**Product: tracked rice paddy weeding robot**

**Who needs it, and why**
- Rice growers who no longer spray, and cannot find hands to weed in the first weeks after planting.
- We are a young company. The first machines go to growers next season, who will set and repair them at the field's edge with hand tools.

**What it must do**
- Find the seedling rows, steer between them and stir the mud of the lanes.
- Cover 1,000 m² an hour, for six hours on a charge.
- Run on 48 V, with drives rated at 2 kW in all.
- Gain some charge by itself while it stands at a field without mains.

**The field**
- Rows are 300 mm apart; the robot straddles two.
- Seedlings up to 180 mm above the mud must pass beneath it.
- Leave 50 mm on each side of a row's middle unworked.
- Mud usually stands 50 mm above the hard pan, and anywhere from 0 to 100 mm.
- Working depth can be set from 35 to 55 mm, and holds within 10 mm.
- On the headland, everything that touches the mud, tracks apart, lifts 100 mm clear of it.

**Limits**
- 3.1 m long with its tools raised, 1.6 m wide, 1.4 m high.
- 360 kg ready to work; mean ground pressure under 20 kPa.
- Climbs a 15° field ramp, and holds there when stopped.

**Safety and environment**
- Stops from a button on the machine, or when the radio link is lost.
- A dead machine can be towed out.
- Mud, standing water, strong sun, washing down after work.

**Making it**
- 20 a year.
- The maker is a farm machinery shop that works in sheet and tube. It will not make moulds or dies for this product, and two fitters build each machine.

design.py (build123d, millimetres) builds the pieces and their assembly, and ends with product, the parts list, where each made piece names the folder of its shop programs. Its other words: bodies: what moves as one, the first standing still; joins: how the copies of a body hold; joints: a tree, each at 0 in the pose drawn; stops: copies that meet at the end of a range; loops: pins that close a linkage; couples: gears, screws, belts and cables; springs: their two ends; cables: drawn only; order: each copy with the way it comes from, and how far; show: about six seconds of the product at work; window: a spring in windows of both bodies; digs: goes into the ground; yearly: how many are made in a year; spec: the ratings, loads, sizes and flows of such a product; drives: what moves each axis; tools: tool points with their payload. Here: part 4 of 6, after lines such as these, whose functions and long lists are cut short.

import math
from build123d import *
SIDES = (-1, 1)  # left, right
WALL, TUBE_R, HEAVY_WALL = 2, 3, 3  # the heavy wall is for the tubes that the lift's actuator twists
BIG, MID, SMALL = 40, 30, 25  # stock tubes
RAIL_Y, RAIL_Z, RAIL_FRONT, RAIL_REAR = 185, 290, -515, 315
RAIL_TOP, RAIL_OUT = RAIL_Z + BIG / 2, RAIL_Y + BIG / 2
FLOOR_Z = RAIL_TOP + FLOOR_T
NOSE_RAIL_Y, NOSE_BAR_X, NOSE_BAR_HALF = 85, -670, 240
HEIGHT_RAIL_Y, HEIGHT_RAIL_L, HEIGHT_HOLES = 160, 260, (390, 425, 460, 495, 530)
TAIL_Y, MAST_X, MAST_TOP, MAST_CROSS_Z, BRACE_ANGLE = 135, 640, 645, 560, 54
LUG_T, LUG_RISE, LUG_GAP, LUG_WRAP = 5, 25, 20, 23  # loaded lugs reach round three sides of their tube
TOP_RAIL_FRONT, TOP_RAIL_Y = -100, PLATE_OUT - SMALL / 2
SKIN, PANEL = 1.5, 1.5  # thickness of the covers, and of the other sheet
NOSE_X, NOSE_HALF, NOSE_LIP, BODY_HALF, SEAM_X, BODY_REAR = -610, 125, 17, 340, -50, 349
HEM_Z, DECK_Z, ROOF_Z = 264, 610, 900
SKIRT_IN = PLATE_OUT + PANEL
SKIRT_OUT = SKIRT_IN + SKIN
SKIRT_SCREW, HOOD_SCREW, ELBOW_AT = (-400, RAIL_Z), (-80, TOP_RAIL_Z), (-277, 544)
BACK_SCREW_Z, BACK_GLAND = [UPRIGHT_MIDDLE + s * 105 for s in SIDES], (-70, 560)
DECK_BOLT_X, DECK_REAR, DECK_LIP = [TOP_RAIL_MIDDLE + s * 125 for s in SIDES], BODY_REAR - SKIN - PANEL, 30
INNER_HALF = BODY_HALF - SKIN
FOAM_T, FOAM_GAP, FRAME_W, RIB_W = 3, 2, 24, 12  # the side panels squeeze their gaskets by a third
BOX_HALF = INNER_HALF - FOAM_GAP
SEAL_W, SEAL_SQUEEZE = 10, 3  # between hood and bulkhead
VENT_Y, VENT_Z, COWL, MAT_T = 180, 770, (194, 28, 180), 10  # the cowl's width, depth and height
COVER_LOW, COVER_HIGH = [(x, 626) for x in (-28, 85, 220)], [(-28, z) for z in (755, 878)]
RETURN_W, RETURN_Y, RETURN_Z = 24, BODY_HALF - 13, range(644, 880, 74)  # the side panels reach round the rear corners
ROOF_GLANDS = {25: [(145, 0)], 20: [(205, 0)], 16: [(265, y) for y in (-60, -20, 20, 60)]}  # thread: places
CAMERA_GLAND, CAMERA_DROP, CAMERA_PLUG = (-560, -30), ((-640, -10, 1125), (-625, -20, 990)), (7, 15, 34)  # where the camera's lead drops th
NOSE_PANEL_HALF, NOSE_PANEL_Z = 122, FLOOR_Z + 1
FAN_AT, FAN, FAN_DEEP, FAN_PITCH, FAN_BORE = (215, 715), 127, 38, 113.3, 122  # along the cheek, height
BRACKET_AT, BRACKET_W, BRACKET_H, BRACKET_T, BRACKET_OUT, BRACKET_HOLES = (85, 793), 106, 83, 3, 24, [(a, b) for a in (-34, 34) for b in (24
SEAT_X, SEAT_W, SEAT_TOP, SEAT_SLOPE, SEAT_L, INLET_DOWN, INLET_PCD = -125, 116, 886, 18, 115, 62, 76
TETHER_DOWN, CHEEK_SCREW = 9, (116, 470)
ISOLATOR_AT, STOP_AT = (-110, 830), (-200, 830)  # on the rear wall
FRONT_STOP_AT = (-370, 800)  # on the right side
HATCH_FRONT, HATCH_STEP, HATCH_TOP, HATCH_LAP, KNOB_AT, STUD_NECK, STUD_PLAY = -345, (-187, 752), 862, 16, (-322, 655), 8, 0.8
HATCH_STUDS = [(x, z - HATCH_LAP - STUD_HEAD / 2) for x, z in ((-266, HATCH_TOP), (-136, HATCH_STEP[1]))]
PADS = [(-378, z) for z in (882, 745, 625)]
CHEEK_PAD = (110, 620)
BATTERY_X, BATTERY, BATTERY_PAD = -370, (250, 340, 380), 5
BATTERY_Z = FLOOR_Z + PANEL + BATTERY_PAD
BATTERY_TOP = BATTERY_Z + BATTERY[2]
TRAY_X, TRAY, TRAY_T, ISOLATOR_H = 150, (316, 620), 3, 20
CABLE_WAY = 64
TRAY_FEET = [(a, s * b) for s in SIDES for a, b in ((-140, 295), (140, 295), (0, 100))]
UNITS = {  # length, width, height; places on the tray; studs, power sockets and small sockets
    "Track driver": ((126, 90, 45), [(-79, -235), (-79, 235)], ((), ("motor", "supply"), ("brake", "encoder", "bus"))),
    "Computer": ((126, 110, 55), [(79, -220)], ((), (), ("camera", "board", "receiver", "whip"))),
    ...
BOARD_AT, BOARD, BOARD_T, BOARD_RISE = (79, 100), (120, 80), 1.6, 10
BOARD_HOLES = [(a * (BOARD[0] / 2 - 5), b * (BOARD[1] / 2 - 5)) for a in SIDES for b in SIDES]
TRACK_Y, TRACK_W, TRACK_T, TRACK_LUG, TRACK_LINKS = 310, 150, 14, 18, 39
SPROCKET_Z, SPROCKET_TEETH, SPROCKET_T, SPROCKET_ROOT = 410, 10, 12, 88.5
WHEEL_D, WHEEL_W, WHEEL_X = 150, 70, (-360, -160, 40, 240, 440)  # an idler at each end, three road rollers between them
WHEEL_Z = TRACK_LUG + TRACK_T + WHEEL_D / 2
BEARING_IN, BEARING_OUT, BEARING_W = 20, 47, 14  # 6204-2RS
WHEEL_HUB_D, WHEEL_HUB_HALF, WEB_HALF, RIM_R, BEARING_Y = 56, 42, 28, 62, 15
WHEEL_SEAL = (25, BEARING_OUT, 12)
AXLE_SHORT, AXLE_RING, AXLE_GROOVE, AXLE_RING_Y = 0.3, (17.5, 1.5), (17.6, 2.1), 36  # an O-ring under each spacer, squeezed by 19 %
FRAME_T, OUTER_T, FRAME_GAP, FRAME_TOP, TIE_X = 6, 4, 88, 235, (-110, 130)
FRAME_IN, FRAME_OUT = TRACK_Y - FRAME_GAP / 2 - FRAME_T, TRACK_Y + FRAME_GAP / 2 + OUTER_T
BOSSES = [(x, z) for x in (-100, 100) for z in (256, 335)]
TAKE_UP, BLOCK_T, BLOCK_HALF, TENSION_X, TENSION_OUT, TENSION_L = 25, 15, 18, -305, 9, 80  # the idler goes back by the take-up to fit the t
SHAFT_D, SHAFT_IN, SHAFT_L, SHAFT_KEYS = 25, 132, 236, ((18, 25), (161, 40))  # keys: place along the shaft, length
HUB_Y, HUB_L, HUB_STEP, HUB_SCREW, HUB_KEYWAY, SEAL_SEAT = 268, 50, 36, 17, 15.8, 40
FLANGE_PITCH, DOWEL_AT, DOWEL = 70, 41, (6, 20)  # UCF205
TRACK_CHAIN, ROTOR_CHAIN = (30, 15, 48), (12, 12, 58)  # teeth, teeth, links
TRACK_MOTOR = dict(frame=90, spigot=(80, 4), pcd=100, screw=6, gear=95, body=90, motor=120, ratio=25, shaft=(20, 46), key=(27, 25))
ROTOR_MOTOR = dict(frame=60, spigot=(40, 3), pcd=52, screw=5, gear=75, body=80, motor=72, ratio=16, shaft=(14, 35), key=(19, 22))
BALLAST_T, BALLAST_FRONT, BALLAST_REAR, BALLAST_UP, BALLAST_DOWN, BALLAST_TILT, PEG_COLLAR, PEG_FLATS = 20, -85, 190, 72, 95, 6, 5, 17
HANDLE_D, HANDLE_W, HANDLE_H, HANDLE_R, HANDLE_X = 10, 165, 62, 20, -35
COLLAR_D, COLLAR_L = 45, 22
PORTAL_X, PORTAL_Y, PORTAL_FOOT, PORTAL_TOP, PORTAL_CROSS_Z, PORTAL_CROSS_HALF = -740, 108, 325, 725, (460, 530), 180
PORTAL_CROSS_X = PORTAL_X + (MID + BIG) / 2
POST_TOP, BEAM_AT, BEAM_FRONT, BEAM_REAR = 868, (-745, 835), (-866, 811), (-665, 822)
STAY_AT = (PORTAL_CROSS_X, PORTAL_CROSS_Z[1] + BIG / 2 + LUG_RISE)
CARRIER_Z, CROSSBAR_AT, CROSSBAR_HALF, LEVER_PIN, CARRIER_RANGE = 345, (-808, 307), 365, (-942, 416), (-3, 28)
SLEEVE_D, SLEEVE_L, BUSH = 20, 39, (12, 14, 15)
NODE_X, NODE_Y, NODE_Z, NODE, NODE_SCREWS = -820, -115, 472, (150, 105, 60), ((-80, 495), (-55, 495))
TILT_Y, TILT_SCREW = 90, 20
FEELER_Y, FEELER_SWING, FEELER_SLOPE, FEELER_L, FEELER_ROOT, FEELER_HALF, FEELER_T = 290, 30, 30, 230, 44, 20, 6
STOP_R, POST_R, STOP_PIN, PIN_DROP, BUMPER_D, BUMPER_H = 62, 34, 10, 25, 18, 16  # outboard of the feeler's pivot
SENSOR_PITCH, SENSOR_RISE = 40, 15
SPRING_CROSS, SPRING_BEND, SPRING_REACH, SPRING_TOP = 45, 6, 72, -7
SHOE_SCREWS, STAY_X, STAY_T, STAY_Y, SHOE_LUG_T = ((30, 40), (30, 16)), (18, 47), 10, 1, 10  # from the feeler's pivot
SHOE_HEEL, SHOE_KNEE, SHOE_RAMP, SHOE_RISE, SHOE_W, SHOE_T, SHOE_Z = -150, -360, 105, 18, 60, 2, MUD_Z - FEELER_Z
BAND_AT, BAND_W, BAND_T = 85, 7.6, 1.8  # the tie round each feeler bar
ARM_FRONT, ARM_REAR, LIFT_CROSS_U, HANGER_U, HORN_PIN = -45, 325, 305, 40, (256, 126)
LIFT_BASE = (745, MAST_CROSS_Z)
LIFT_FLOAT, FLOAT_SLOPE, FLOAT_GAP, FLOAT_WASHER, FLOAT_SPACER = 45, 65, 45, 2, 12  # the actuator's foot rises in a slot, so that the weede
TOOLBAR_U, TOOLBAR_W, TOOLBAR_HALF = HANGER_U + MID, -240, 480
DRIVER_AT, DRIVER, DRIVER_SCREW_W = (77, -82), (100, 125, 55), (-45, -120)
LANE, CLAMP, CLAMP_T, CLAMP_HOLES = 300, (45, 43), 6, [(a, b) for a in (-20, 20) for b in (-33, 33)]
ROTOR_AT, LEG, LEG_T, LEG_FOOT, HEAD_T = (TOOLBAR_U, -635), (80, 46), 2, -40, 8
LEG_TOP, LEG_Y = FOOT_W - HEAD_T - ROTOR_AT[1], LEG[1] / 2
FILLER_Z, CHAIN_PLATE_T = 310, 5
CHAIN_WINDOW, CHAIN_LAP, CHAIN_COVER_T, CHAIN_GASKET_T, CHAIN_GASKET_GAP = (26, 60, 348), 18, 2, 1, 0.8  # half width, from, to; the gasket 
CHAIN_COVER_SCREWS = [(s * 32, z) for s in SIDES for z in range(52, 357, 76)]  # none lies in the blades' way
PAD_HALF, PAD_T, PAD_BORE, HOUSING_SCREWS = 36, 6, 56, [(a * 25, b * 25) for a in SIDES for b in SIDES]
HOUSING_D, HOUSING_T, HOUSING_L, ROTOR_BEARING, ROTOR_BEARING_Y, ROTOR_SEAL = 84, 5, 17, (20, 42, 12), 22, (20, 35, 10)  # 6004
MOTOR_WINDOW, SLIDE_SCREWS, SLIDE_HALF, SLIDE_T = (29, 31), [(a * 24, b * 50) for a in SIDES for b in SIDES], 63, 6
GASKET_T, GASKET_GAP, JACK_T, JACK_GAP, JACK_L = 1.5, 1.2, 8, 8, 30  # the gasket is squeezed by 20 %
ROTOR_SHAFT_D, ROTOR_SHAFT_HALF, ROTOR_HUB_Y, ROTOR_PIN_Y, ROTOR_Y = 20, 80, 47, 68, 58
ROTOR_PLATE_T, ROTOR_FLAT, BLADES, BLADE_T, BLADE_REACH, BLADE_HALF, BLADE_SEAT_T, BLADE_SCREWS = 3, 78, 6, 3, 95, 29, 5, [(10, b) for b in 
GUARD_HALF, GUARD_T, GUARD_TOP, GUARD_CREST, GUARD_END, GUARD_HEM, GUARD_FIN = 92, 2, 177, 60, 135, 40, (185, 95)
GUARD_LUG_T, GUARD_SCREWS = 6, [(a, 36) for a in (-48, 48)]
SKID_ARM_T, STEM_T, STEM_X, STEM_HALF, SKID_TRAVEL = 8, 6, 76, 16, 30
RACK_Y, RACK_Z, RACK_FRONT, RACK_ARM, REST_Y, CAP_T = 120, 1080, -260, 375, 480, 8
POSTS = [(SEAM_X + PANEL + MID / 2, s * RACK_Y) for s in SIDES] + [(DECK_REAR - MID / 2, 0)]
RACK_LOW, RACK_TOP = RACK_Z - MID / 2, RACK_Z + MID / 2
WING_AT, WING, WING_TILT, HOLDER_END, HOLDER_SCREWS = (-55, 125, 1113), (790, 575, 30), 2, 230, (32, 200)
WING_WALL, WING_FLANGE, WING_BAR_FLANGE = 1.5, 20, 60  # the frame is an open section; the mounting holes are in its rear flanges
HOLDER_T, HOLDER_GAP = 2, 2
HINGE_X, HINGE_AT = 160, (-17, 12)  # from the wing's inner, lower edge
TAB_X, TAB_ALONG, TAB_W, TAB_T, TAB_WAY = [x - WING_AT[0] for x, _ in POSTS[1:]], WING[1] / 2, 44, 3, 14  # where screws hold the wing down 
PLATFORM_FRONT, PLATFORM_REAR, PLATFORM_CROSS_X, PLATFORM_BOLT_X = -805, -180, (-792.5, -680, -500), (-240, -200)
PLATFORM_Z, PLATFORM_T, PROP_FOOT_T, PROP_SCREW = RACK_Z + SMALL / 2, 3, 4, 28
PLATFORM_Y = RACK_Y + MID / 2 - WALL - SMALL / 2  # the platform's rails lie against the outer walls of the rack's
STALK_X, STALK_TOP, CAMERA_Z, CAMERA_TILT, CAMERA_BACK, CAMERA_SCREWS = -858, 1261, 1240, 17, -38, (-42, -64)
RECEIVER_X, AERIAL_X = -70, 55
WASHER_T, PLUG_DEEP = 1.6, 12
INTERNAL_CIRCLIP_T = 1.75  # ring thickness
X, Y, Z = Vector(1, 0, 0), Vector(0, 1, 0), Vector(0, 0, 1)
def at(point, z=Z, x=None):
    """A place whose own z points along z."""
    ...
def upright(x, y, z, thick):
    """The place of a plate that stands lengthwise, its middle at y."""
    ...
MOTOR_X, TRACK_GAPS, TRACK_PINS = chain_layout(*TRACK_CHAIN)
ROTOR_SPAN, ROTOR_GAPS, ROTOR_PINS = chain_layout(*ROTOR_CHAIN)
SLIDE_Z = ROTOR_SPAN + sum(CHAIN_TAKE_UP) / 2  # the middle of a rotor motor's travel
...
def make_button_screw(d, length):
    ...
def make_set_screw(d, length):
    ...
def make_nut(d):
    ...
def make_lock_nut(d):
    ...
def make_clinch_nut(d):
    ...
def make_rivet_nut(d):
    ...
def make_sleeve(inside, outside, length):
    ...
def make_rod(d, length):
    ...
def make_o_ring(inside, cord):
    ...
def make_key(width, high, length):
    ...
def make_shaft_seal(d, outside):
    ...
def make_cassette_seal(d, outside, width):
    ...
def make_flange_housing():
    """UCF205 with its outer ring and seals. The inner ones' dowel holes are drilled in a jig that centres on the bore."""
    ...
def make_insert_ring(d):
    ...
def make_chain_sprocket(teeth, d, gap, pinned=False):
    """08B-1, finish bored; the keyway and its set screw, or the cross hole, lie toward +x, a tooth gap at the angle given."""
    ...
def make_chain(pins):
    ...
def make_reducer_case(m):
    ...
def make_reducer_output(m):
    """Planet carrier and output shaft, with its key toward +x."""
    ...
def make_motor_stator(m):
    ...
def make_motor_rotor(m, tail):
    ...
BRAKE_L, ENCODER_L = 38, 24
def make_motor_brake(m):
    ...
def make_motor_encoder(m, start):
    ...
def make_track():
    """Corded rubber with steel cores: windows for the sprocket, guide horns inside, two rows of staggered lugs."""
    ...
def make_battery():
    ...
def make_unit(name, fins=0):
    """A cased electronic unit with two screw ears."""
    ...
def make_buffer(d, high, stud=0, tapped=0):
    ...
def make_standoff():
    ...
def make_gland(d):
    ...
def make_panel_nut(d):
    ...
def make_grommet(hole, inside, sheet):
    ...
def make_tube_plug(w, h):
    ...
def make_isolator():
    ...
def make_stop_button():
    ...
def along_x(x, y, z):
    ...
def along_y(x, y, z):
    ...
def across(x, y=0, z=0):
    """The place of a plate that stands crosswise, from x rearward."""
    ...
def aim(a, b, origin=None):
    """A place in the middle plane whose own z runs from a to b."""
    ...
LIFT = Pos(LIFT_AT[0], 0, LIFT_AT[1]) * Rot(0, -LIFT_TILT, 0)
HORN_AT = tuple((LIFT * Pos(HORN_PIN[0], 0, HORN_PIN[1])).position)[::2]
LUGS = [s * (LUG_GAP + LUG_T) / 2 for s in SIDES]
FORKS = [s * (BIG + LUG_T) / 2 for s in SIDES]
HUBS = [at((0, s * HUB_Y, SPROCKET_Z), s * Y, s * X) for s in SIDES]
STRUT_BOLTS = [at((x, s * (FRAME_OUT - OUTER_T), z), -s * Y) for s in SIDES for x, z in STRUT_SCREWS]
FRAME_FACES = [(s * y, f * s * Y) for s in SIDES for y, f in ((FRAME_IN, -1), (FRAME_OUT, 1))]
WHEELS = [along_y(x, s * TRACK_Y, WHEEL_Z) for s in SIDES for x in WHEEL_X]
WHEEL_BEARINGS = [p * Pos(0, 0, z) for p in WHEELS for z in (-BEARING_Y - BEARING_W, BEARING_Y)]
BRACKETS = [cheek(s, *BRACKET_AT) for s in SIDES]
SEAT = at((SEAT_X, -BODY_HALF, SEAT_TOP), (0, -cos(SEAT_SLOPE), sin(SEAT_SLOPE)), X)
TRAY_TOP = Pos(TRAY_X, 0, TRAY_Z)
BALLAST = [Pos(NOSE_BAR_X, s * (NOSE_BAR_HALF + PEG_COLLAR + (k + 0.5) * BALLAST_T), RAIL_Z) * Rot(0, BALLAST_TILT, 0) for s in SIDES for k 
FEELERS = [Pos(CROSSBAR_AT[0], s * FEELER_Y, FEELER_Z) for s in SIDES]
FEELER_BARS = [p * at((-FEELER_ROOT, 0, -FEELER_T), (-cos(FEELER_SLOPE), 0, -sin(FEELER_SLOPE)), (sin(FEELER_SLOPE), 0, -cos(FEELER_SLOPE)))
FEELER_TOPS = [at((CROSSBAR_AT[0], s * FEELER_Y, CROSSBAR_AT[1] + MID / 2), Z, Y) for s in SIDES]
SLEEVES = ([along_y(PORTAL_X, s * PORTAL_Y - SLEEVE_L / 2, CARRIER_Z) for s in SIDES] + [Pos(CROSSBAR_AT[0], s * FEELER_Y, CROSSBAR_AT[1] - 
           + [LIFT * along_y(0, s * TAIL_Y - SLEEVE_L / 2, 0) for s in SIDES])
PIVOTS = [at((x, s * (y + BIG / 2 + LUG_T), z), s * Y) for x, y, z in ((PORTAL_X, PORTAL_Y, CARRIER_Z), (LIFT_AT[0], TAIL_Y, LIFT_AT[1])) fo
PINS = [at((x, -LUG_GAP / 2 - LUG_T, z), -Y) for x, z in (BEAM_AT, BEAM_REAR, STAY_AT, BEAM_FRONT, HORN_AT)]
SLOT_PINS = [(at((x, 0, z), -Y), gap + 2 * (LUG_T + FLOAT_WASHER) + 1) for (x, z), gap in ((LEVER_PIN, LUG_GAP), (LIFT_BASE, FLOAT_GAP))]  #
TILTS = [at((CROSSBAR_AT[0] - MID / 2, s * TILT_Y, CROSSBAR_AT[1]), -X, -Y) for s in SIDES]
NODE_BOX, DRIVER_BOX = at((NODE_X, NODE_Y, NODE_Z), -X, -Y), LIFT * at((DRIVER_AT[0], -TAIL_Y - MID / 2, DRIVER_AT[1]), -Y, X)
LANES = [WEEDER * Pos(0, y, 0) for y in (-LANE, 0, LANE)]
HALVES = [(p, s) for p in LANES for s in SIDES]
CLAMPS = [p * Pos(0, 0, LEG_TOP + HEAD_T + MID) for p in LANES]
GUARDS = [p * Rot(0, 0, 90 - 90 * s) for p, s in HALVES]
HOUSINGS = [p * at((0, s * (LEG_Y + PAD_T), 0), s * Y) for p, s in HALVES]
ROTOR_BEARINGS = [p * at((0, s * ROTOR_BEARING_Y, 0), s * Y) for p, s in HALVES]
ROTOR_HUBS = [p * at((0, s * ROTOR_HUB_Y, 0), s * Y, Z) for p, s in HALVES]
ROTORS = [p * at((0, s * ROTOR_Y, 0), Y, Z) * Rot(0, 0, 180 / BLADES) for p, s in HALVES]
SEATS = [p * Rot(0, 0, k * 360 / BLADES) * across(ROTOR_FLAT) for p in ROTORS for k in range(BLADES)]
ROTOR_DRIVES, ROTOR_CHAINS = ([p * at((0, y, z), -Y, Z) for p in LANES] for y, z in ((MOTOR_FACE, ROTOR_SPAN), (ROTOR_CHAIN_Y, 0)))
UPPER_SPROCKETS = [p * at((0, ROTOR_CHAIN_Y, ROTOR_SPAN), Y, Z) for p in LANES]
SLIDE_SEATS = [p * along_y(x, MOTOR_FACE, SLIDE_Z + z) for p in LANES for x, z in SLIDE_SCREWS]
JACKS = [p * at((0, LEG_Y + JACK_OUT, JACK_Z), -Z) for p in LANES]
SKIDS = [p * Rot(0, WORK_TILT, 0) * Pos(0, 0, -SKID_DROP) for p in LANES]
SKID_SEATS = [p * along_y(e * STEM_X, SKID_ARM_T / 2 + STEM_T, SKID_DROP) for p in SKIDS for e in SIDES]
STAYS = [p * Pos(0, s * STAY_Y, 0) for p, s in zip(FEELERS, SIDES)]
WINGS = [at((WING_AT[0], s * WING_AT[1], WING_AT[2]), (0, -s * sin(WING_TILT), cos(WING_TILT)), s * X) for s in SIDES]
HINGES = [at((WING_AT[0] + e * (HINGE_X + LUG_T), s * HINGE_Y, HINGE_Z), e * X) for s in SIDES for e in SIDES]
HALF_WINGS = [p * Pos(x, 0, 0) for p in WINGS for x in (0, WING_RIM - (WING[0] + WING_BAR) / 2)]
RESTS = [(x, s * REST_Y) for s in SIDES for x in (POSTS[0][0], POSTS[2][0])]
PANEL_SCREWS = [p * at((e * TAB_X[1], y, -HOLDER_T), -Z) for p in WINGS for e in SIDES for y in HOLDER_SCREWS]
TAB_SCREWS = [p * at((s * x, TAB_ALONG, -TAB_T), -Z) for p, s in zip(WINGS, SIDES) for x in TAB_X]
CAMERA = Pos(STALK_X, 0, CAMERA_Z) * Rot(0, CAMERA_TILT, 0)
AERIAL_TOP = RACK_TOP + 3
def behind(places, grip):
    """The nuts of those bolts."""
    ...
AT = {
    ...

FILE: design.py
    "Track tie": [along_y(x, s * TRACK_Y - FRAME_GAP / 2, FRAME_TOP - 28) for s in SIDES for x in TIE_X],
    "Track boss": [at((x, s * FRAME_IN, z), -s * Y) for s in SIDES for x, z in BOSSES],
    "Boss bolt": [at((x, s * RAIL_OUT, z), -s * Y) for s in SIDES for x, z in BOSSES],
    "Tension lug": [at((TENSION_X, y, WHEEL_Z), X, way) for y, way in FRAME_FACES],
    "Tension block": [at((WHEEL_X[0], y, WHEEL_Z), way) for y, way in FRAME_FACES],
    "Tension screw": [at(Vector(WHEEL_X[0] + BLOCK_HALF + TENSION_L, y, WHEEL_Z) + way * TENSION_OUT, X, Z) for y, way in FRAME_FACES],
    "Tension nut": [at(Vector(TENSION_X + 10, y, WHEEL_Z) + way * TENSION_OUT, X, Z) for y, way in FRAME_FACES],
    "Track wheel": WHEELS,
    "Wheel hub": WHEELS,
    "Wheel axle": WHEELS,
    "Wheel bearing inner": WHEEL_BEARINGS,
    "Wheel bearing outer": WHEEL_BEARINGS,
    "Wheel seal": [p * at((0, 0, e * (WHEEL_HUB_HALF - WHEEL_SEAL[2])), e * Z) for p in WHEELS for e in SIDES],
    "Wheel spacer": [p * at((0, 0, e * (BEARING_Y + BEARING_W)), e * Z) for p in WHEELS for e in SIDES],
    "Axle O-ring": [p * at((0, 0, e * AXLE_RING_Y), e * Z) for p in WHEELS for e in SIDES],
    "Idler bolt": [at(Vector(WHEEL_X[0], y, WHEEL_Z) + way * BLOCK_T, way) for y, way in FRAME_FACES],
    "Axle bolt": [at((x, y, WHEEL_Z), way) for y, way in FRAME_FACES for x in WHEEL_X[1:]],
    "Sprocket hub": HUBS,
    "Track sprocket": [at((0, s * (HUB_Y + HUB_STEP), SPROCKET_Z), s * Y, Z) for s in SIDES],
    "Hub set screw": [p * at((25.5, 0, HUB_SCREW), X) for p in HUBS],
    "Track strut": [upright(0, s * (FRAME_OUT + FRAME_T / 2), SPROCKET_Z, FRAME_T) for s in SIDES],
    "Strut rib": [at((-s * FRAME_T / 2, s * (FRAME_OUT + FRAME_T), 146), s * X, s * Y) for s in SIDES],
    "Strut bolt": STRUT_BOLTS,
    "Strut nut": behind(STRUT_BOLTS, OUTER_T + FRAME_T),
    "Track": [upright(0, s * TRACK_Y, 0, 0) for s in SIDES],
    # battery
    "Battery pad": [Pos(BATTERY_X + s * 100, 0, FLOOR_Z + PANEL) for s in SIDES],
    "Battery": [Pos(BATTERY_X, 0, BATTERY_Z)],
    "Battery clamp": [along_y(BATTERY_X, -RAIL_Y - 15, BATTERY_TOP + SMALL / 2)],
    "Battery sleeve": [Pos(BATTERY_X, s * RAIL_Y, BATTERY_TOP + WALL) for s in SIDES],
    "Battery rod": [Pos(BATTERY_X, s * RAIL_Y, BATTERY_TOP + SMALL + 13) for s in SIDES],
    "Battery nut": [Pos(BATTERY_X, s * RAIL_Y, BATTERY_TOP + SMALL) for s in SIDES],
    # electronics box
    "Back wall": [across(RAIL_REAR)],
    "Back screw": [at((RAIL_REAR + PANEL, s * TOP_RAIL_Y, z), X) for s in SIDES for z in BACK_SCREW_Z],
    "Deck": [Pos(0, 0, DECK_Z)],
    "Bulkhead": [Pos(SEAM_X, 0, 0)],
    "Rear wall": [across(DECK_REAR)],
    "Rack post": [Pos(x, y, DECK_Z + PANEL) for x, y in POSTS],
    "Post cap": [Pos(x, y, RACK_LOW - CAP_T) for x, y in POSTS],
    "Door frame": [upright(0, s * (BOX_HALF - PANEL / 2), 0, PANEL) for s in SIDES],
    "Panel gasket": [upright(0, s * (BOX_HALF + FOAM_T / 2), 0, FOAM_T) for s in SIDES],
    "Vent cowl": [Pos(DECK_REAR + PANEL, VENT_Y, VENT_Z - COWL[2] / 2)],
    "Cowl lid": [Pos(DECK_REAR + PANEL, VENT_Y, VENT_Z + COWL[2] / 2)],
    "Filter mat": [across(DECK_REAR + PANEL, VENT_Y, VENT_Z)],
    "Cover nut": [at((x, s * (BOX_HALF - PANEL), z), -s * Y) for places in (COVER_LOW, COVER_HIGH) for s in SIDES for x, z in places],
    "Corner nut": [at((DECK_REAR, s * RETURN_Y, z), -X) for s in SIDES for z in RETURN_Z],
    "Deck nut": [at((TRAY_X + x, y, DECK_Z), -Z) for x, y in TRAY_FEET],
    "Deck grommet": [Pos(TRAY_X, 0, DECK_Z)],
    "Deck bolt": [Pos(x, s * TOP_RAIL_Y, DECK_Z + PANEL) for s in SIDES for x in DECK_BOLT_X],
    "Tray isolator": [Pos(TRAY_X + x, y, DECK_Z + PANEL) for x, y in TRAY_FEET],
    "Electronics tray": [TRAY_TOP * Pos(0, 0, -TRAY_T)],
    "Tray grommet": [TRAY_TOP * Pos(0, 0, -TRAY_T)],
    "Unit nut": [TRAY_TOP * at((x, y, -TRAY_T), -Z) for name in UNITS for x, y in unit_screws(name)],
    "Board nut": [TRAY_TOP * Pos(*BOARD_AT) * at((x, y, -TRAY_T), -Z) for x, y in BOARD_HOLES],
    "Tray screw": [TRAY_TOP * Pos(x, y) for x, y in TRAY_FEET],
    **{name: [TRAY_TOP * Pos(x, y) for x, y in places] for name, (_, places, _) in UNITS.items()},
    "Unit screw": [TRAY_TOP * Pos(x, y, 3) for name in UNITS for x, y in unit_screws(name)],
    "Board standoff": [TRAY_TOP * Pos(*BOARD_AT) * Pos(x, y) for x, y in BOARD_HOLES],
    "Control board": [TRAY_TOP * Pos(*BOARD_AT, BOARD_RISE)],
    "Board screw": [TRAY_TOP * Pos(*BOARD_AT) * Pos(x, y, BOARD_RISE + BOARD_T) for x, y in BOARD_HOLES],
    "Stop button": (stop := [at((DECK_REAR + PANEL, *STOP_AT), X), along_y(FRONT_STOP_AT[0], BODY_HALF, FRONT_STOP_AT[1])]),
    "Isolator": (isolator := [at((DECK_REAR + PANEL, *ISOLATOR_AT), X)]),
    "Switch nut": behind(stop + isolator, PANEL),
    "Rear roof": [Pos(0, 0, ROOF_Z - SKIN)],
    "Left panel": [Pos()],
    "Right panel": [Pos()],
    "Panel rib": [Pos(0, -INNER_HALF, RIB_Z), at((0, INNER_HALF, RIB_Z + PANEL), -Z, X)],
    "Cover screw": [at((x, s * BODY_HALF, z), s * Y) for s in SIDES for x, z in COVER_LOW + COVER_HIGH],
    "Corner screw": [across(BODY_REAR, s * RETURN_Y, z) for s in SIDES for z in RETURN_Z],
    "Front conduit fitting": (front_fitting := [Pos(x, y, ROOF_Z) for x, y in ROOF_GLANDS[25]]),
    "Front conduit nut": behind(front_fitting, SKIN),
    "Rear conduit fitting": (rear_fitting := [Pos(x, y, ROOF_Z) for x, y in ROOF_GLANDS[20]]),
    "Rear conduit nut": behind(rear_fitting, SKIN),
    "Roof gland": (roof_glands := [Pos(x, y, ROOF_Z) for x, y in (*ROOF_GLANDS[16], CAMERA_GLAND)]),
    "Roof gland nut": behind(roof_glands, SKIN),
    "Back gland": (back_glands := [at((RAIL_REAR + PANEL, s * BACK_GLAND[0], BACK_GLAND[1]), X) for s in SIDES]),
    "Back gland nut": behind(back_glands, PANEL),
    # hood
    "Nose panel": [at((NOSE_X + 2 * SKIN, 0, NOSE_PANEL_Z), -X, -Y)],
    "Left cheek": [Pos()],
    "Right cheek": [Pos()],
    "Front roof": [Pos(0, 0, ROOF_Z - SKIN)],
    "Shelf": [at((0, 0, DECK_Z + SKIN), -Z, X), Pos(0, 0, DECK_Z)],
    "Hood seal": [across(SEAM_X + SEAL_SQUEEZE - SEAL_W)],
    "Cheek seal": [across(SEAM_X + SEAL_SQUEEZE - SEAL_W)],
    "Cheek frame": [Pos()],
    "Cheek frame nut": behind(CHEEK_SEATS, SKIN + PANEL),
    "Cheek frame screw": CHEEK_SEATS,
    "Skirt": [upright(0, s * (SKIRT_IN + SKIN / 2), 0, SKIN) for s in SIDES],
    "Inlet seat": [SEAT],
    "Seat gusset": [SEAT * across(x) for x in (-SEAT_W / 2, SEAT_W / 2 - PANEL)],
    "Cheek nut": behind([p * Pos(x, y) for p in BRACKETS for x, y in BRACKET_HOLES] + [cheek(-1, *CHEEK_SCREW)], SKIN),
    "Cheek screw": [cheek(-1, *CHEEK_SCREW)],

    "Roof nut": [at((PLATFORM_CROSS_X[2] + s * PROP_SCREW, 0, ROOF_Z - SKIN), -Z) for s in SIDES],
    "Side hatch": [upright(0, s * (BODY_HALF + SKIN / 2), 0, SKIN) for s in SIDES],
    "Hatch stud": [at((x, s * BODY_HALF, z), -s * Y) for s in SIDES for x, z in HATCH_STUDS],
    "Hatch knob": (knobs := [at((KNOB_AT[0], s * (BODY_HALF + SKIN), KNOB_AT[1]), s * Y) for s in SIDES]),
    "Hatch nut": behind(knobs, 2 * SKIN),
    "Charge inlet": [SEAT * Pos(0, -INLET_DOWN, PANEL)],
    "Inlet nut": [SEAT * at((x, y, 0), -Z) for x, y in SEAT_SCREWS],
    "Inlet screw": [SEAT * Pos(x, y, PANEL + 4) for x, y in SEAT_SCREWS[:-1]],
    "Tether screw": [SEAT * Pos(*SEAT_SCREWS[-1], PANEL)],
    "Fan frame": [cheek(-1, *FAN_AT, -SKIN)],
    "Fan rotor": [cheek(-1, *FAN_AT, -SKIN)],
    "Fan guard": [cheek(-1, *FAN_AT)],
    "Fan screw": (fan_screws := [cheek(-1, *FAN_AT, 1.6) * Pos(a * FAN_PITCH / 2, b * FAN_PITCH / 2) for a in SIDES for b in SIDES]),
    "Fan nut": behind(fan_screws, 1.6 + SKIN + FAN_DEEP),
    "Cover pad": [at((x, -BODY_HALF, z), -Y) for x, z in PADS] + [cheek(-1, *CHEEK_PAD)],
    "Aerial bracket": BRACKETS,
    "Aerial bracket screw": [p * Pos(x, y, BRACKET_T) for p in BRACKETS for x, y in BRACKET_HOLES],
    "Rod aerial": (rod_aerials := [p * at((0, BRACKET_T, BRACKET_OUT), Y) for p in BRACKETS]),
    "Rod aerial nut": behind(rod_aerials, BRACKET_T),
    "Elbow gland": (elbows := [at((ELBOW_AT[0], s * SKIRT_OUT, ELBOW_AT[1]), s * Y, -X) for s in SIDES]),
    "Elbow nut": behind(elbows, SKIN),
    "Skirt screw": [at((SKIRT_SCREW[0], s * SKIRT_OUT, SKIRT_SCREW[1]), s * Y) for s in SIDES],
    "Hood screw": [at((HOOD_SCREW[0], s * SKIRT_OUT, HOOD_SCREW[1]), s * Y) for s in SIDES],
    # ballast
    "Ballast plate": [p * upright(0, 0, 0, BALLAST_T) for p in BALLAST],
    "Ballast handle": [p * Pos(HANDLE_X, 0, BALLAST_UP) for p in BALLAST],
    "Ballast collar": (collars := [at((NOSE_BAR_X, s * (NOSE_BAR_HALF + PEG_COLLAR + 2 * BALLAST_T), RAIL_Z), s * Y) for s in SIDES]),
    "Ballast nut": [p * Pos(0, 0, COLLAR_L) for p in collars],
    # front carrier
    "Portal upright": [Pos(PORTAL_X, s * PORTAL_Y, PORTAL_FOOT) for s in SIDES],
    "Portal head": [along_y(PORTAL_X, -PORTAL_Y - MID / 2, PORTAL_TOP + MID / 2)],
    "Portal cross": [along_y(PORTAL_CROSS_X, -PORTAL_CROSS_HALF, z) for z in PORTAL_CROSS_Z],
    "Portal post": [Pos(BEAM_AT[0], 0, PORTAL_TOP + MID)],
    "Post plug": [Pos(BEAM_AT[0], 0, POST_TOP)],
    "Node bracket": [Pos(0, 0, NODE_Z)],
    "Pivot sleeve": SLEEVES,
    "Pivot bush": [p * at((0, 0, SLEEVE_L / 2 + e * (SLEEVE_L / 2 - BUSH[2] - 0.5)), e * Z) for p in SLEEVES for e in SIDES],
    "Portal bolt": [at((PORTAL_CROSS_X + BIG / 2 - WALL, s * HEIGHT_RAIL_Y, z), -X) for s in SIDES for z in PORTAL_CROSS_Z],
    "Sensor node": [NODE_BOX],
    "Node screw": [at((NODE_X + 3, y, z), X) for y, z in NODE_SCREWS],
    "Carrier beam": [upright(BEAM_AT[0], y, BEAM_AT[1], LUG_T) for y in LUGS],
    "Beam stay": [aim(STAY_AT, BEAM_REAR)],
    "Link pin": PINS,
    "Link pin nut": behind(PINS, LUG_GAP + 2 * LUG_T),
    **{name: [p * Pos(0, 0, shoulder / 2)] for name, (p, shoulder) in zip(("Carrier slot pin", "Lift slot pin"), SLOT_PINS)},
    "Slot pin nut": [p * at((0, 0, -shoulder / 2), -Z) for p, shoulder in SLOT_PINS],
    "Slot pin washer": [p * at((0, 0, e * (shoulder / 2 - FLOAT_WASHER)), e * Z) for p, shoulder in SLOT_PINS for e in SIDES],
    "Slot pin spacer": [SLOT_PINS[1][0] * at((0, 0, e * (FLOAT_GAP / 2 - 0.5)), -e * Z) for e in SIDES],
    "Pivot pin": PIVOTS,
    "Pivot nut": behind(PIVOTS, BIG + 2 * LUG_T),
    "Carrier actuator case": [aim(BEAM_FRONT, LEVER_PIN)],
    "Carrier actuator rod": [aim(BEAM_FRONT, LEVER_PIN, LEVER_PIN)],
    "Crossbar": [along_y(CROSSBAR_AT[0], -CROSSBAR_HALF, CROSSBAR_AT[1])],
    "Carrier ear": [upright(PORTAL_X, s * PORTAL_Y + y, CARRIER_Z, LUG_T) for s in SIDES for y in FORKS],
    "Carrier lever": [upright(PORTAL_X, y, CARRIER_Z, LUG_T) for y in LUGS],
    "Shoe lug": [p * upright(0, s * (STAY_T + SHOE_LUG_T) / 2, 0, SHOE_LUG_T) for p, s in zip(STAYS, SIDES)],
    "Shoe screw": [p * at((x, s * (STAY_T / 2 + SHOE_LUG_T), z), s * Y) for p, s in zip(STAYS, SIDES) for x, z in SHOE_SCREWS],
    "Shoe stay": [p * upright(0, 0, 0, STAY_T) for p in STAYS],
    "Feeler shoe": [p * Pos(SHOE_KNEE, 0, SHOE_Z) for p in STAYS],
    "Tilt sensor": TILTS,
    "Tilt rivet nut": [p * Pos(s * TILT_SCREW, 0) for p in TILTS for s in SIDES],
    "Tilt screw": [p * Pos(s * TILT_SCREW, 0, 4) for p in TILTS for s in SIDES],
    "Stop pin": [p * Pos(0, s * STOP_R, -PIN_DROP) for p, s in zip(FEELERS, SIDES)],
    "Feeler bumper": [p * Pos(0, s * STOP_R, -FEELER_T) for p, s in zip(FEELERS, SIDES)],
    "Feeler plate": [FEELERS[0] * Rot(180, 0, 0), FEELERS[1] * Pos(0, 0, -FEELER_T)],
    "Spring post": [p * Pos(0, s * POST_R, -PIN_DROP) for p, s in zip(FEELERS, SIDES)],
    "Feeler pin": FEELERS,
    "Feeler bar": FEELER_BARS,
    "Feeler band": [p * Pos(0, 0, BAND_AT) for p in FEELER_BARS],
    "Feeler cap": [p * Pos(0, 0, FEELER_L) for p in FEELER_BARS],
    **{name: [p * at((0, 0, FEELER_L - 4), Z, -X)] for name, p in zip(("Left feeler wire", "Right feeler wire"), FEELER_BARS)},
    "Wire nut": [p * Pos(0, 0, FEELER_L + FRAME_T) for p in FEELER_BARS],
    "Feeler magnet": [p * Pos(0, 0, PIN_TOP - 3) for p in FEELERS],
    "Feeler washer": [p * Pos(0, 0, z) for p in FEELERS for z in (CLIP_Z - FEELER_WASHER, LOW_CLIP_Z + CLIP_GROOVE)],
    "Feeler clip": [p * Pos(0, 0, z + 0.05) for p in FEELERS for z in (CLIP_Z, LOW_CLIP_Z)],
    "Feeler spring": [p * at((0, 0, SPRING_TOP - SPRING_H), Z, s * Y) for p, s in zip(FEELERS, SIDES)],
    "Sensor spacer": (spacers := [p * Pos(e * SENSOR_PITCH / 2, 0) for p in FEELER_TOPS for e in SIDES]),
    "Feeler rivet nut": spacers,
    "Angle sensor": [p * Pos(0, 0, SENSOR_RISE) for p in FEELER_TOPS],
    "Sensor screw": [p * Pos(e * SENSOR_PITCH / 2, 0, SENSOR_RISE + 4) for p in FEELER_TOPS for e in SIDES],
    # lift frame and weeder
    "Lift actuator case": [aim(LIFT_BASE, HORN_AT)],
    "Lift actuator rod": [aim(LIFT_BASE, HORN_AT, HORN_AT)],
    "Lift arm": [LIFT * along_x(ARM_FRONT, s * TAIL_Y, 0) for s in SIDES],
    "Lift cross": [LIFT * along_y(LIFT_CROSS_U, MID / 2 - TAIL_Y, 0)],
    "Hanger": [LIFT * Pos(HANGER_U, s * TAIL_Y, TOOLBAR_W - MID / 2) for s in SIDES],
    "Hanger gusset": [LIFT * upright(HANGER_U + MID / 2, s * TAIL_Y, -MID / 2, LUG_T) for s in SIDES],
    "Lift horn": [LIFT * upright(0, y, 0, LUG_T) for y in LUGS],
    "Tool bar": [LIFT * along_y(TOOLBAR_U, -TOOLBAR_HALF, TOOLBAR_W)],
    "Rotor driver": [DRIVER_BOX],
    "Driver screw": [LIFT * at((HANGER_U, WALL - MID / 2 - TAIL_Y, w), Y) for w in DRIVER_SCREW_W],
    "Clamp plate": CLAMPS,
    "Clamp bolt": [p * Pos(x, y, CLAMP_T) for p in CLAMPS for x, y in CLAMP_HOLES],
    "Weeder leg": LANES,
    "Chain plate": [p * upright(0, CHAIN_PLATE_T / 2 - LEG_Y, 0, CHAIN_PLATE_T) for p in LANES],
    "Chain gasket": [p * upright(0, -LEG_Y - CHAIN_GASKET_T / 2, 0, CHAIN_GASKET_T) for p in LANES],
    "Chain cover": [p * upright(0, CHAIN_COVER_T / 2 - CHAIN_COVER_Y, 0, CHAIN_COVER_T) for p in LANES],
    "Chain cover screw": [p * at((x, -CHAIN_COVER_Y, z), -Y) for p in LANES for x, z in CHAIN_COVER_SCREWS],
    "Leg head": [p * Pos(0, 0, LEG_TOP) for p in LANES],
    "Leg foot": [p * Pos(0, 0, LEG_FOOT - LEG_T) for p in LANES],
    "Filler boss": (fillers := [p * at((-LEG[0] / 2, 0, FILLER_Z), -X) for p in LANES]),
    "Filler plug": [p * Pos(0, 0, PAD_T) for p in fillers],
    "Bearing pad": [p * Pos(0, 0, -PAD_T) for p in HOUSINGS],
    "Drive pad": [p * upright(0, LEG_Y + PAD_T / 2, SLIDE_Z, PAD_T) for p in LANES],
    "Jack lug": [p * Pos(0, LEG_Y, JACK_Z) for p in LANES],
    "Guard lug": [p * Pos(0, 0, GUARD_TOP - GUARD_T - GUARD_LUG_T) for p in GUARDS],
    "Skid arm": [p * Rot(0, 90 - 90 * e, 0) * upright(0, 0, 0, SKID_ARM_T) for p in LANES for e in SIDES],
    "Bearing housing": HOUSINGS[::2],
    "Floating housing": HOUSINGS[1::2],
    "Bore circlip": [p * Pos(0, 0, BEARING_BACK - INTERNAL_CIRCLIP_T) for p in HOUSINGS[::2]],
    "Shaft circlip": [p * Pos(0, 0, ROTOR_BEARING[2]) for p in ROTOR_BEARINGS],
    "Housing screw": [p * Pos(x, y, HOUSING_T) for p in HOUSINGS for x, y in HOUSING_SCREWS],
    "Rotor bearing inner": ROTOR_BEARINGS,
    "Rotor bearing outer": ROTOR_BEARINGS,
    "Rotor seal": [p * Pos(0, 0, HOUSING_L - ROTOR_SEAL[2]) for p in HOUSINGS],
    "Rotor shaft": [p * at((0, 0, 0), Y, Z) for p in LANES],
    "Rotor spacer": [p * at((0, 0, 0), -Z) for p in ROTOR_BEARINGS],
    "Lower sprocket": ROTOR_CHAINS,
    "Sprocket pin": [p * across(SMALL_HUB[0] / 2, 0, SMALL_HUB[2]) for p in ROTOR_CHAINS],
    "Rotor chain": ROTOR_CHAINS,
    "Upper sprocket": UPPER_SPROCKETS,
    "Upper set screw": [p * across(17, 0, SMALL_HUB[2]) for p in UPPER_SPROCKETS],
    "Case gasket": [p * upright(0, LEG_Y + PAD_T + GASKET_T / 2, SLIDE_Z, GASKET_T) for p in LANES],
    "Motor plate": [p * upright(0, MOTOR_FACE - SLIDE_T / 2, ROTOR_SPAN, SLIDE_T) for p in LANES],
    "Slide washer": SLIDE_SEATS,
    "Slide screw": [p * Pos(0, 0, WASHER_T) for p in SLIDE_SEATS],
    "Jack screw": [p * Pos(0, 0, JACK_L - JACK_T - JACK_GAP) for p in JACKS],
    "Jack nut": JACKS,
    "Rotor reducer": ROTOR_DRIVES,
    "Rotor reducer output": ROTOR_DRIVES,
    "Rotor motor stator": ROTOR_DRIVES,
    "Rotor motor rotor": ROTOR_DRIVES,
    "Rotor encoder": ROTOR_DRIVES,
    "Rotor motor screw": [p * Pos(x, y, SLIDE_T) for p in ROTOR_DRIVES for x, y in bolt_square(ROTOR_MOTOR)],
    "Rotor hub": ROTOR_HUBS,
    "Rotor plate": [p * Pos(0, 0, -ROTOR_PLATE_T / 2) for p in ROTORS],
    "Blade seat": [p * Pos(0, 0, -BLADE_SEAT_T) for p in SEATS],
    "Rotor blade": SEATS,
    "Blade screw": [p * Pos(x, y, BLADE_T) for p in SEATS for x, y in BLADE_SCREWS],
    "Rotor pin": [p * across(13, 0, ROTOR_PIN_Y - ROTOR_HUB_Y) for p in ROTOR_HUBS],
    "Mud guard": GUARDS,
    "Guard cheek": [p * upright(0, s * (GUARD_HALF + GUARD_T / 2), 0, GUARD_T) for p, s in HALVES],
    "Guard screw": [p * Pos(x, y, GUARD_TOP) for p in GUARDS for x, y in GUARD_SCREWS],
    "Skid stem": [p * Pos(0, (SKID_ARM_T + STEM_T) / 2, 0) * Rot(0, 0, 90 - 90 * e) * upright(0, 0, 0, STEM_T) for p in SKIDS for e in SIDES],
    "Depth skid": SKIDS,
    "Skid washer": SKID_SEATS,
    "Skid screw": [p * Pos(0, 0, WASHER_T) for p in SKID_SEATS],
    "Skid nut": behind(SKID_SEATS, SKID_ARM_T + STEM_T),
    # rack, wings and platform
    "Rack rail": [along_x(RACK_FRONT, s * RACK_Y, RACK_Z) for s in SIDES],
    "Rack cross": [along_y(x, MID / 2 - RACK_Y, RACK_Z) for x, _ in POSTS[1:]],
    "Rack arm": [at((x, s * (RACK_Y + MID / 2), RACK_Z), s * Y, -s * X) for s in SIDES for x, _ in POSTS[1:]],
    "Rack lug": [at((WING_AT[0] + e * (HINGE_X + LUG_T / 2) - s * LUG_T / 2, s * HINGE_Y, HINGE_Z), s * X, s * Y) for s in SIDES for e in SIDES],
    "Aerial plate": [Pos(0, 0, RACK_TOP)],
    "Wing tab": [at((x, s * TAB_Y, TAB_Z), Z, s * X) for s in SIDES for x, _ in POSTS[1:]],
    "Rack bolt": [Pos(x, y, RACK_LOW + WALL) for x, y in POSTS],
    "Satellite receiver": (receiver := [Pos(RECEIVER_X, 0, AERIAL_TOP)]),
    "Whip aerial": (whip := [Pos(AERIAL_X, 0, AERIAL_TOP)]),
    "Aerial nut": behind(receiver + whip, 3),
    "Wing rest": [Pos(x, y, RACK_TOP) for x, y in RESTS],
    "Rest screw": [at((x, y, RACK_TOP - WALL), -Z) for x, y in RESTS],
    "Holder back": WINGS,
    "Holder end": [p * at((0, HOLDER_MIDDLE, 0), Z, e * X) for p in WINGS for e in SIDES],
    "Holder fin": [p * across(-1.5) for p in WINGS],
    "Holder lug": [p * across(x, *HINGE_AT) for p in WINGS for x in (-HINGE_X, HINGE_X - LUG_T)],
    "Wing bolt": HINGES,
    "Wing nut": behind(HINGES, 2 * LUG_T),
    "Solar panel frame": WINGS,
    "Solar panel bed": HALF_WINGS,
    "Solar panel laminate": HALF_WINGS,
    "Solar panel cells": HALF_WINGS,
    "Solar panel junction box": [p * Pos(s * 168, 120, 0) for p, s in zip(WINGS, SIDES)],
    "Panel screw": PANEL_SCREWS,
    "Panel nut": behind(PANEL_SCREWS, HOLDER_T + WING_WALL),
    "Tab screw": TAB_SCREWS,
    "Tab nut": behind(TAB_SCREWS, TAB_T + WING_WALL),
    "Platform rail": [at((PLATFORM_FRONT, s * PLATFORM_Y, RACK_Z), X, s * Y) for s in SIDES],
    "Platform cross": [along_y(x, SMALL / 2 - PLATFORM_Y, RACK_Z) for x in PLATFORM_CROSS_X],
    "Platform plate": [Pos(0, 0, PLATFORM_Z)],
    "Platform prop": [Pos(PLATFORM_CROSS_X[2], 0, ROOF_Z + PROP_FOOT_T)],
    "Prop foot": [Pos(PLATFORM_CROSS_X[2], 0, ROOF_Z)],
    "Prop screw": [Pos(PLATFORM_CROSS_X[2] + s * PROP_SCREW, 0, ROOF_Z + PROP_FOOT_T) for s in SIDES],
    "Platform bolt": (platform_bolts := [at((x, s * (RACK_Y + MID / 2), RACK_Z), s * Y) for s in SIDES for x in PLATFORM_BOLT_X]),
    "Platform rivet nut": [p * Pos(0, 0, -WALL) for p in platform_bolts],
    "Stalk foot": [Pos(STALK_X, 0, STALK_FOOT - CAP_T)],
    "Camera stalk": [Pos(STALK_X, 0, STALK_FOOT)],
    "Stalk sleeve": [along_y(STALK_X, WALL - MID / 2, CAMERA_Z)],
    "Stalk bolt": [at((STALK_X, 0, PLATFORM_Z), -Z)],
    "Camera yoke": [CAMERA],
    "Camera": [CAMERA],
    "Camera plug": [at(sum(map(Vector, CAMERA_DROP), Vector()) / 2, Vector(CAMERA_DROP[1]) - Vector(CAMERA_DROP[0]))],
    "Camera screw": [CAMERA * across(CAMERA_BACK + 8, 0, z) for z in CAMERA_SCREWS],
    "Yoke bolt": (yoke_bolt := [at((STALK_X, -MID / 2 - 8, CAMERA_Z), -Y)]),
    "Yoke nut": behind(yoke_bolt, MID + 16),
}


def copies(piece, places):
    return [p * piece for p in places]


if __name__ == "__main__":
    assembly = Compound(children=[
        *copies(make_main_rail(), AT["Main rail"]),  # Main rail
        *copies(make_cross_member(), AT["Cross member"]),  # Cross member
        *copies(make_nose_rail(), AT["Nose rail"]),  # Nose rail
        *copies(make_nose_bar(), AT["Nose bar"]),  # Nose bar
        *copies(make_height_rail(), AT["Height rail"]),  # Height rail
        *copies(make_ballast_peg(), AT["Ballast peg"]),  # Ballast peg
        *copies(make_tail_rail(), AT["Tail rail"]),  # Tail rail
        *copies(make_tail_cross(), AT["Tail cross"]),  # Tail cross
        *copies(make_mast_upright(), AT["Mast upright"]),  # Mast upright
        *copies(make_mast_brace(), AT["Mast brace"]),  # Mast brace
        *copies(make_mast_cross(), AT["Mast cross"]),  # Mast cross
        *copies(make_mast_fork(), AT["Mast fork"]),  # Mast fork
        *copies(make_lift_lug(), AT["Lift lug"]),  # Lift lug
        *copies(make_tow_eye(), AT["Tow eye"]),  # Tow eye
        *copies(make_stay_lug(), AT["Stay lug"]),  # Stay lug
        *copies(make_floor_pan(), AT["Floor pan"]),  # Floor pan
        *copies(make_drive_plate(), AT["Drive plate"]),  # Drive plate
        *copies(make_top_rail(), AT["Top rail"]),  # Top rail
        *copies(make_rear_upright(), AT["Rear upright"]),  # Rear upright
        *copies(make_rivet_nut(5), AT["Wall rivet nut"]),  # Wall rivet nut
        *copies(make_rivet_nut(5), AT["Back rivet nut"]),  # Back rivet nut
        *copies(make_rivet_nut(6), AT["Deck rivet nut"]),  # Deck rivet nut
        *copies(make_rivet_nut(8), AT["Battery rivet nut"]),  # Battery rivet nut
        *copies(make_rivet_nut(8), AT["Portal rivet nut"]),  # Portal rivet nut
        *copies(make_tube_plug(MID, BIG), AT["Mast plug"]),  # Mast plug
        *copies(make_tube_plug(MID, MID), AT["Square plug"]),  # Square plug
        *copies(make_motor_pad(), AT["Motor pad"]),  # Motor pad
        *copies(make_long_motor_pad(), AT["Long motor pad"]),  # Long motor pad
        *copies(make_skirt_pad(), AT["Skirt pad"]),  # Skirt pad
        *copies(make_battery_tray(), AT["Battery tray"]),  # Battery tray
        *copies(make_shaft_seal(SHAFT_D, SEAL_SEAT), AT["Track shaft seal"]),  # Track shaft seal
        *copies(make_left_wall(), AT["Left wall"]),  # Left wall
        *copies(make_right_wall(), AT["Right wall"]),  # Right wall
        *copies(make_button_screw(5, 16), AT["Wall screw"]),  # Wall screw
        *copies(make_grommet(25, 19, PANEL), AT["Wall grommet"]),  # Wall grommet
        *copies(make_flange_housing(), AT["Flange unit housing"]),  # Flange unit housing
        *copies(make_insert_ring(SHAFT_D), AT["Flange unit ring"]),  # Flange unit ring
        *copies(make_set_screw(6, 5), AT["Flange unit grub screw"]),  # Flange unit grub screw
        *copies(make_rod(*DOWEL), AT["Flange unit dowel"]),  # Flange unit dowel
        *copies(make_hex_bolt(10, 40), AT["Inner unit bolt"]),  # Inner unit bolt
        *copies(make_hex_bolt(10, 35), AT["Outer unit bolt"]),  # Outer unit bolt
        *copies(make_lock_nut(10), AT["Flange unit nut"]),  # Flange unit nut
        *copies(make_track_shaft(), AT["Track shaft"]),  # Track shaft
        *copies(make_key(8, 7, SHAFT_KEYS[0][1]), AT["Chain key"]),  # Chain key
        *copies(make_key(8, 7, SHAFT_KEYS[1][1]), AT["Hub key"]),  # Hub key
        *copies(make_chain_sprocket(TRACK_CHAIN[0], SHAFT_D, TRACK_GAPS[0]), AT["Shaft sprocket"]),  # Shaft sprocket
        *copies(make_chain_sprocket(TRACK_CHAIN[1], TRACK_MOTOR["shaft"][0], TRACK_GAPS[1]), AT["Motor sprocket"]),  # Motor sprocket
        *copies(make_set_screw(6, 10), AT["Sprocket set screw"]),  # Sprocket set screw
        *copies(make_chain(TRACK_PINS), AT["Track chain"]),  # Track chain
        *copies(make_motor_bracket(), AT["Motor bracket"]),  # Motor bracket
        *copies(make_sleeve(8.4, 16, WASHER_T), AT["Bracket washer"]),  # Bracket washer
        *copies(make_cap_screw(8, 16), AT["Bracket screw"]),  # Bracket screw
        *copies(make_reducer_case(TRACK_MOTOR), AT["Track reducer"]),  # Track reducer
        *copies(make_reducer_output(TRACK_MOTOR), AT["Track reducer output"]),  # Track reducer output
        *copies(make_motor_stator(TRACK_MOTOR), AT["Track motor stator"]),  # Track motor stator
        *copies(make_motor_rotor(TRACK_MOTOR, BRAKE_L + 15), AT["Track motor rotor"]),  # Track motor rotor
        *copies(make_motor_brake(TRACK_MOTOR), AT["Track brake"]),  # Track brake
        *copies(make_motor_encoder(TRACK_MOTOR, BRAKE_L), AT["Track encoder"]),  # Track encoder
        *copies(make_cap_screw(6, 16), AT["Motor screw"]),  # Motor screw
        *copies(make_left_chain_guard(), AT["Left chain guard"]),  # Left chain guard
        *copies(make_right_chain_guard(), AT["Right chain guard"]),  # Right chain guard
        *copies(make_button_screw(5, 8), AT["Chain guard screw"]),  # Chain guard screw
        *copies(make_inner_side_plate(), AT["Inner side plate"]),  # Inner side plate
        *copies(make_outer_side_plate(), AT["Outer side plate"]),  # Outer side plate
        *copies(make_track_tie(), AT["Track tie"]),  # Track tie
        *copies(make_track_boss(), AT["Track boss"]),  # Track boss
        *copies(make_hex_bolt(12, 25), AT["Boss bolt"]),  # Boss bolt
        *copies(make_tension_lug(), AT["Tension lug"]),  # Tension lug
        *copies(make_tension_block(), AT["Tension block"]),  # Tension block
        *copies(make_hex_bolt(8, TENSION_L), AT["Tension screw"]),  # Tension screw
        *copies(make_nut(8), AT["Tension nut"]),  # Tension nut
        *copies(make_track_wheel(), AT["Track wheel"]),  # Track wheel
        *copies(make_wheel_hub(), AT["Wheel hub"]),  # Wheel hub
        *copies(make_wheel_axle(), AT["Wheel axle"]),  # Wheel axle
        *copies(make_sleeve(BEARING_IN, 28.6, BEARING_W), AT["Wheel bearing inner"]),  # Wheel bearing inner
        *copies(make_sleeve(29.2, BEARING_OUT, BEARING_W), AT["Wheel bearing outer"]),  # Wheel bearing outer
        *copies(make_cassette_seal(*WHEEL_SEAL), AT["Wheel seal"]),  # Wheel seal
        *copies(make_wheel_spacer(), AT["Wheel spacer"]),  # Wheel spacer
        *copies(make_o_ring(*AXLE_RING), AT["Axle O-ring"]),  # Axle O-ring
        *copies(make_hex_bolt(10, 35), AT["Idler bolt"]),  # Idler bolt
        *copies(make_hex_bolt(10, 20), AT["Axle bolt"]),  # Axle bolt
        *copies(make_sprocket_hub(), AT["Sprocket hub"]),  # Sprocket hub
        *copies(make_track_sprocket(), AT["Track sprocket"]),  # Track sprocket
        *copies(make_set_screw(8, 10), AT["Hub set screw"]),  # Hub set screw
        *copies(make_track_strut(), AT["Track strut"]),  # Track strut
        *copies(make_strut_rib(), AT["Strut rib"]),  # Strut rib
        *copies(make_hex_bolt(8, 25), AT["Strut bolt"]),  # Strut bolt
        *copies(make_lock_nut(8), AT["Strut nut"]),  # Strut nut
        *copies(make_track(), AT["Track"]),  # Track
        *copies(make_battery_pad(), AT["Battery pad"]),  # Battery pad
        *copies(make_battery(), AT["Battery"]),  # Battery
        *copies(make_battery_clamp(), AT["Battery clamp"]),  # Battery clamp
        *copies(make_sleeve(8.4, 14, SMALL - 2 * WALL), AT["Battery sleeve"]),  # Battery sleeve
        *copies(make_rod(8, 445), AT["Battery rod"]),  # Battery rod
        *copies(make_lock_nut(8), AT["Battery nut"]),  # Battery nut
        *copies(make_back_wall(), AT["Back wall"]),  # Back wall

        *copies(make_button_screw(5, 16), AT["Back screw"]),  # Back screw
        *copies(make_deck(), AT["Deck"]),  # Deck
        *copies(make_bulkhead(), AT["Bulkhead"]),  # Bulkhead
        *copies(make_rear_wall(), AT["Rear wall"]),  # Rear wall
        *copies(make_rack_post(), AT["Rack post"]),  # Rack post
        *copies(make_post_cap(), AT["Post cap"]),  # Post cap
        *copies(make_door_frame(), AT["Door frame"]),  # Door frame
        *copies(make_panel_gasket(), AT["Panel gasket"]),  # Panel gasket
        *copies(make_vent_cowl(), AT["Vent cowl"]),  # Vent cowl
        *copies(make_cowl_lid(), AT["Cowl lid"]),  # Cowl lid
        *copies(make_filter_mat(), AT["Filter mat"]),  # Filter mat
        *copies(make_clinch_nut(5), AT["Cover nut"]),  # Cover nut
        *copies(make_clinch_nut(5), AT["Corner nut"]),  # Corner nut
        *copies(make_clinch_nut(6), AT["Deck nut"]),  # Deck nut
        *copies(make_grommet(CABLE_WAY, 54, PANEL), AT["Deck grommet"]),  # Deck grommet
        *copies(make_cap_screw(6, 16), AT["Deck bolt"]),  # Deck bolt
        *copies(make_buffer(20, ISOLATOR_H, stud=6, tapped=7), AT["Tray isolator"]),  # Tray isolator
        *copies(make_electronics_tray(), AT["Electronics tray"]),  # Electronics tray
        *copies(make_grommet(CABLE_WAY, 54, TRAY_T), AT["Tray grommet"]),  # Tray grommet
        *copies(make_clinch_nut(4), AT["Unit nut"]),  # Unit nut
        *copies(make_clinch_nut(3), AT["Board nut"]),  # Board nut
        *copies(make_cap_screw(6, 8), AT["Tray screw"]),  # Tray screw
        *copies(make_unit("Track driver", fins=7), AT["Track driver"]),  # Track driver
        *copies(make_unit("Computer", fins=7), AT["Computer"]),  # Computer
        *copies(make_unit("Converter", fins=7), AT["Converter"]),  # Converter
        *copies(make_unit("Actuator relay"), AT["Actuator relay"]),  # Actuator relay
        *copies(make_unit("Safety relay"), AT["Safety relay"]),  # Safety relay
        *copies(make_unit("Solar charger"), AT["Solar charger"]),  # Solar charger
        *copies(make_unit("Contactor"), AT["Contactor"]),  # Contactor
        *copies(make_unit("Main fuse"), AT["Main fuse"]),  # Main fuse
        *copies(make_unit("Charge fuse"), AT["Charge fuse"]),  # Charge fuse
        *copies(make_unit("Fuse block"), AT["Fuse block"]),  # Fuse block
        *copies(make_unit("Radio receiver"), AT["Radio receiver"]),  # Radio receiver
        *copies(make_unit("Actuator driver"), AT["Actuator driver"]),  # Actuator driver
        *copies(make_cap_screw(4, 10), AT["Unit screw"]),  # Unit screw
        *copies(make_standoff(), AT["Board standoff"]),  # Board standoff
        *copies(make_control_board(), AT["Control board"]),  # Control board
        *copies(make_cap_screw(3, 6), AT["Board screw"]),  # Board screw
        *copies(make_stop_button(), AT["Stop button"]),  # Stop button
        *copies(make_isolator(), AT["Isolator"]),  # Isolator
        *copies(make_panel_nut(22), AT["Switch nut"]),  # Switch nut
        *copies(make_rear_roof(), AT["Rear roof"]),  # Rear roof
        *copies(make_left_panel(), AT["Left panel"]),  # Left panel
        *copies(make_right_panel(), AT["Right panel"]),  # Right panel
        *copies(make_panel_rib(), AT["Panel rib"]),  # Panel rib
        *copies(make_button_screw(5, 10), AT["Cover screw"]),  # Cover screw
        *copies(make_button_screw(5, 10), AT["Corner screw"]),  # Corner screw
        *copies(make_gland(25), AT["Front conduit fitting"]),  # Front conduit fitting
        *copies(make_panel_nut(25), AT["Front conduit nut"]),  # Front conduit nut
        *copies(make_gland(20), AT["Rear conduit fitting"]),  # Rear conduit fitting
        *copies(make_panel_nut(20), AT["Rear conduit nut"]),  # Rear conduit nut
        *copies(make_gland(16), AT["Roof gland"]),  # Roof gland
        *copies(make_panel_nut(16), AT["Roof gland nut"]),  # Roof gland nut
        *copies(make_gland(16), AT["Back gland"]),  # Back gland
        *copies(make_panel_nut(16), AT["Back gland nut"]),  # Back gland nut
        *copies(make_nose_panel(), AT["Nose panel"]),  # Nose panel
        *copies(make_left_cheek(), AT["Left cheek"]),  # Left cheek
        *copies(make_right_cheek(), AT["Right cheek"]),  # Right cheek
        *copies(make_front_roof(), AT["Front roof"]),  # Front roof
        *copies(make_shelf(), AT["Shelf"]),  # Shelf
        *copies(make_hood_seal(), AT["Hood seal"]),  # Hood seal
        *copies(make_cheek_seal(), AT["Cheek seal"]),  # Cheek seal
        *copies(make_cheek_frame(), AT["Cheek frame"]),  # Cheek frame
        *copies(make_clinch_nut(5), AT["Cheek frame nut"]),  # Cheek frame nut
        *copies(make_button_screw(5, 10), AT["Cheek frame screw"]),  # Cheek frame screw
        *copies(make_skirt(), AT["Skirt"]),  # Skirt
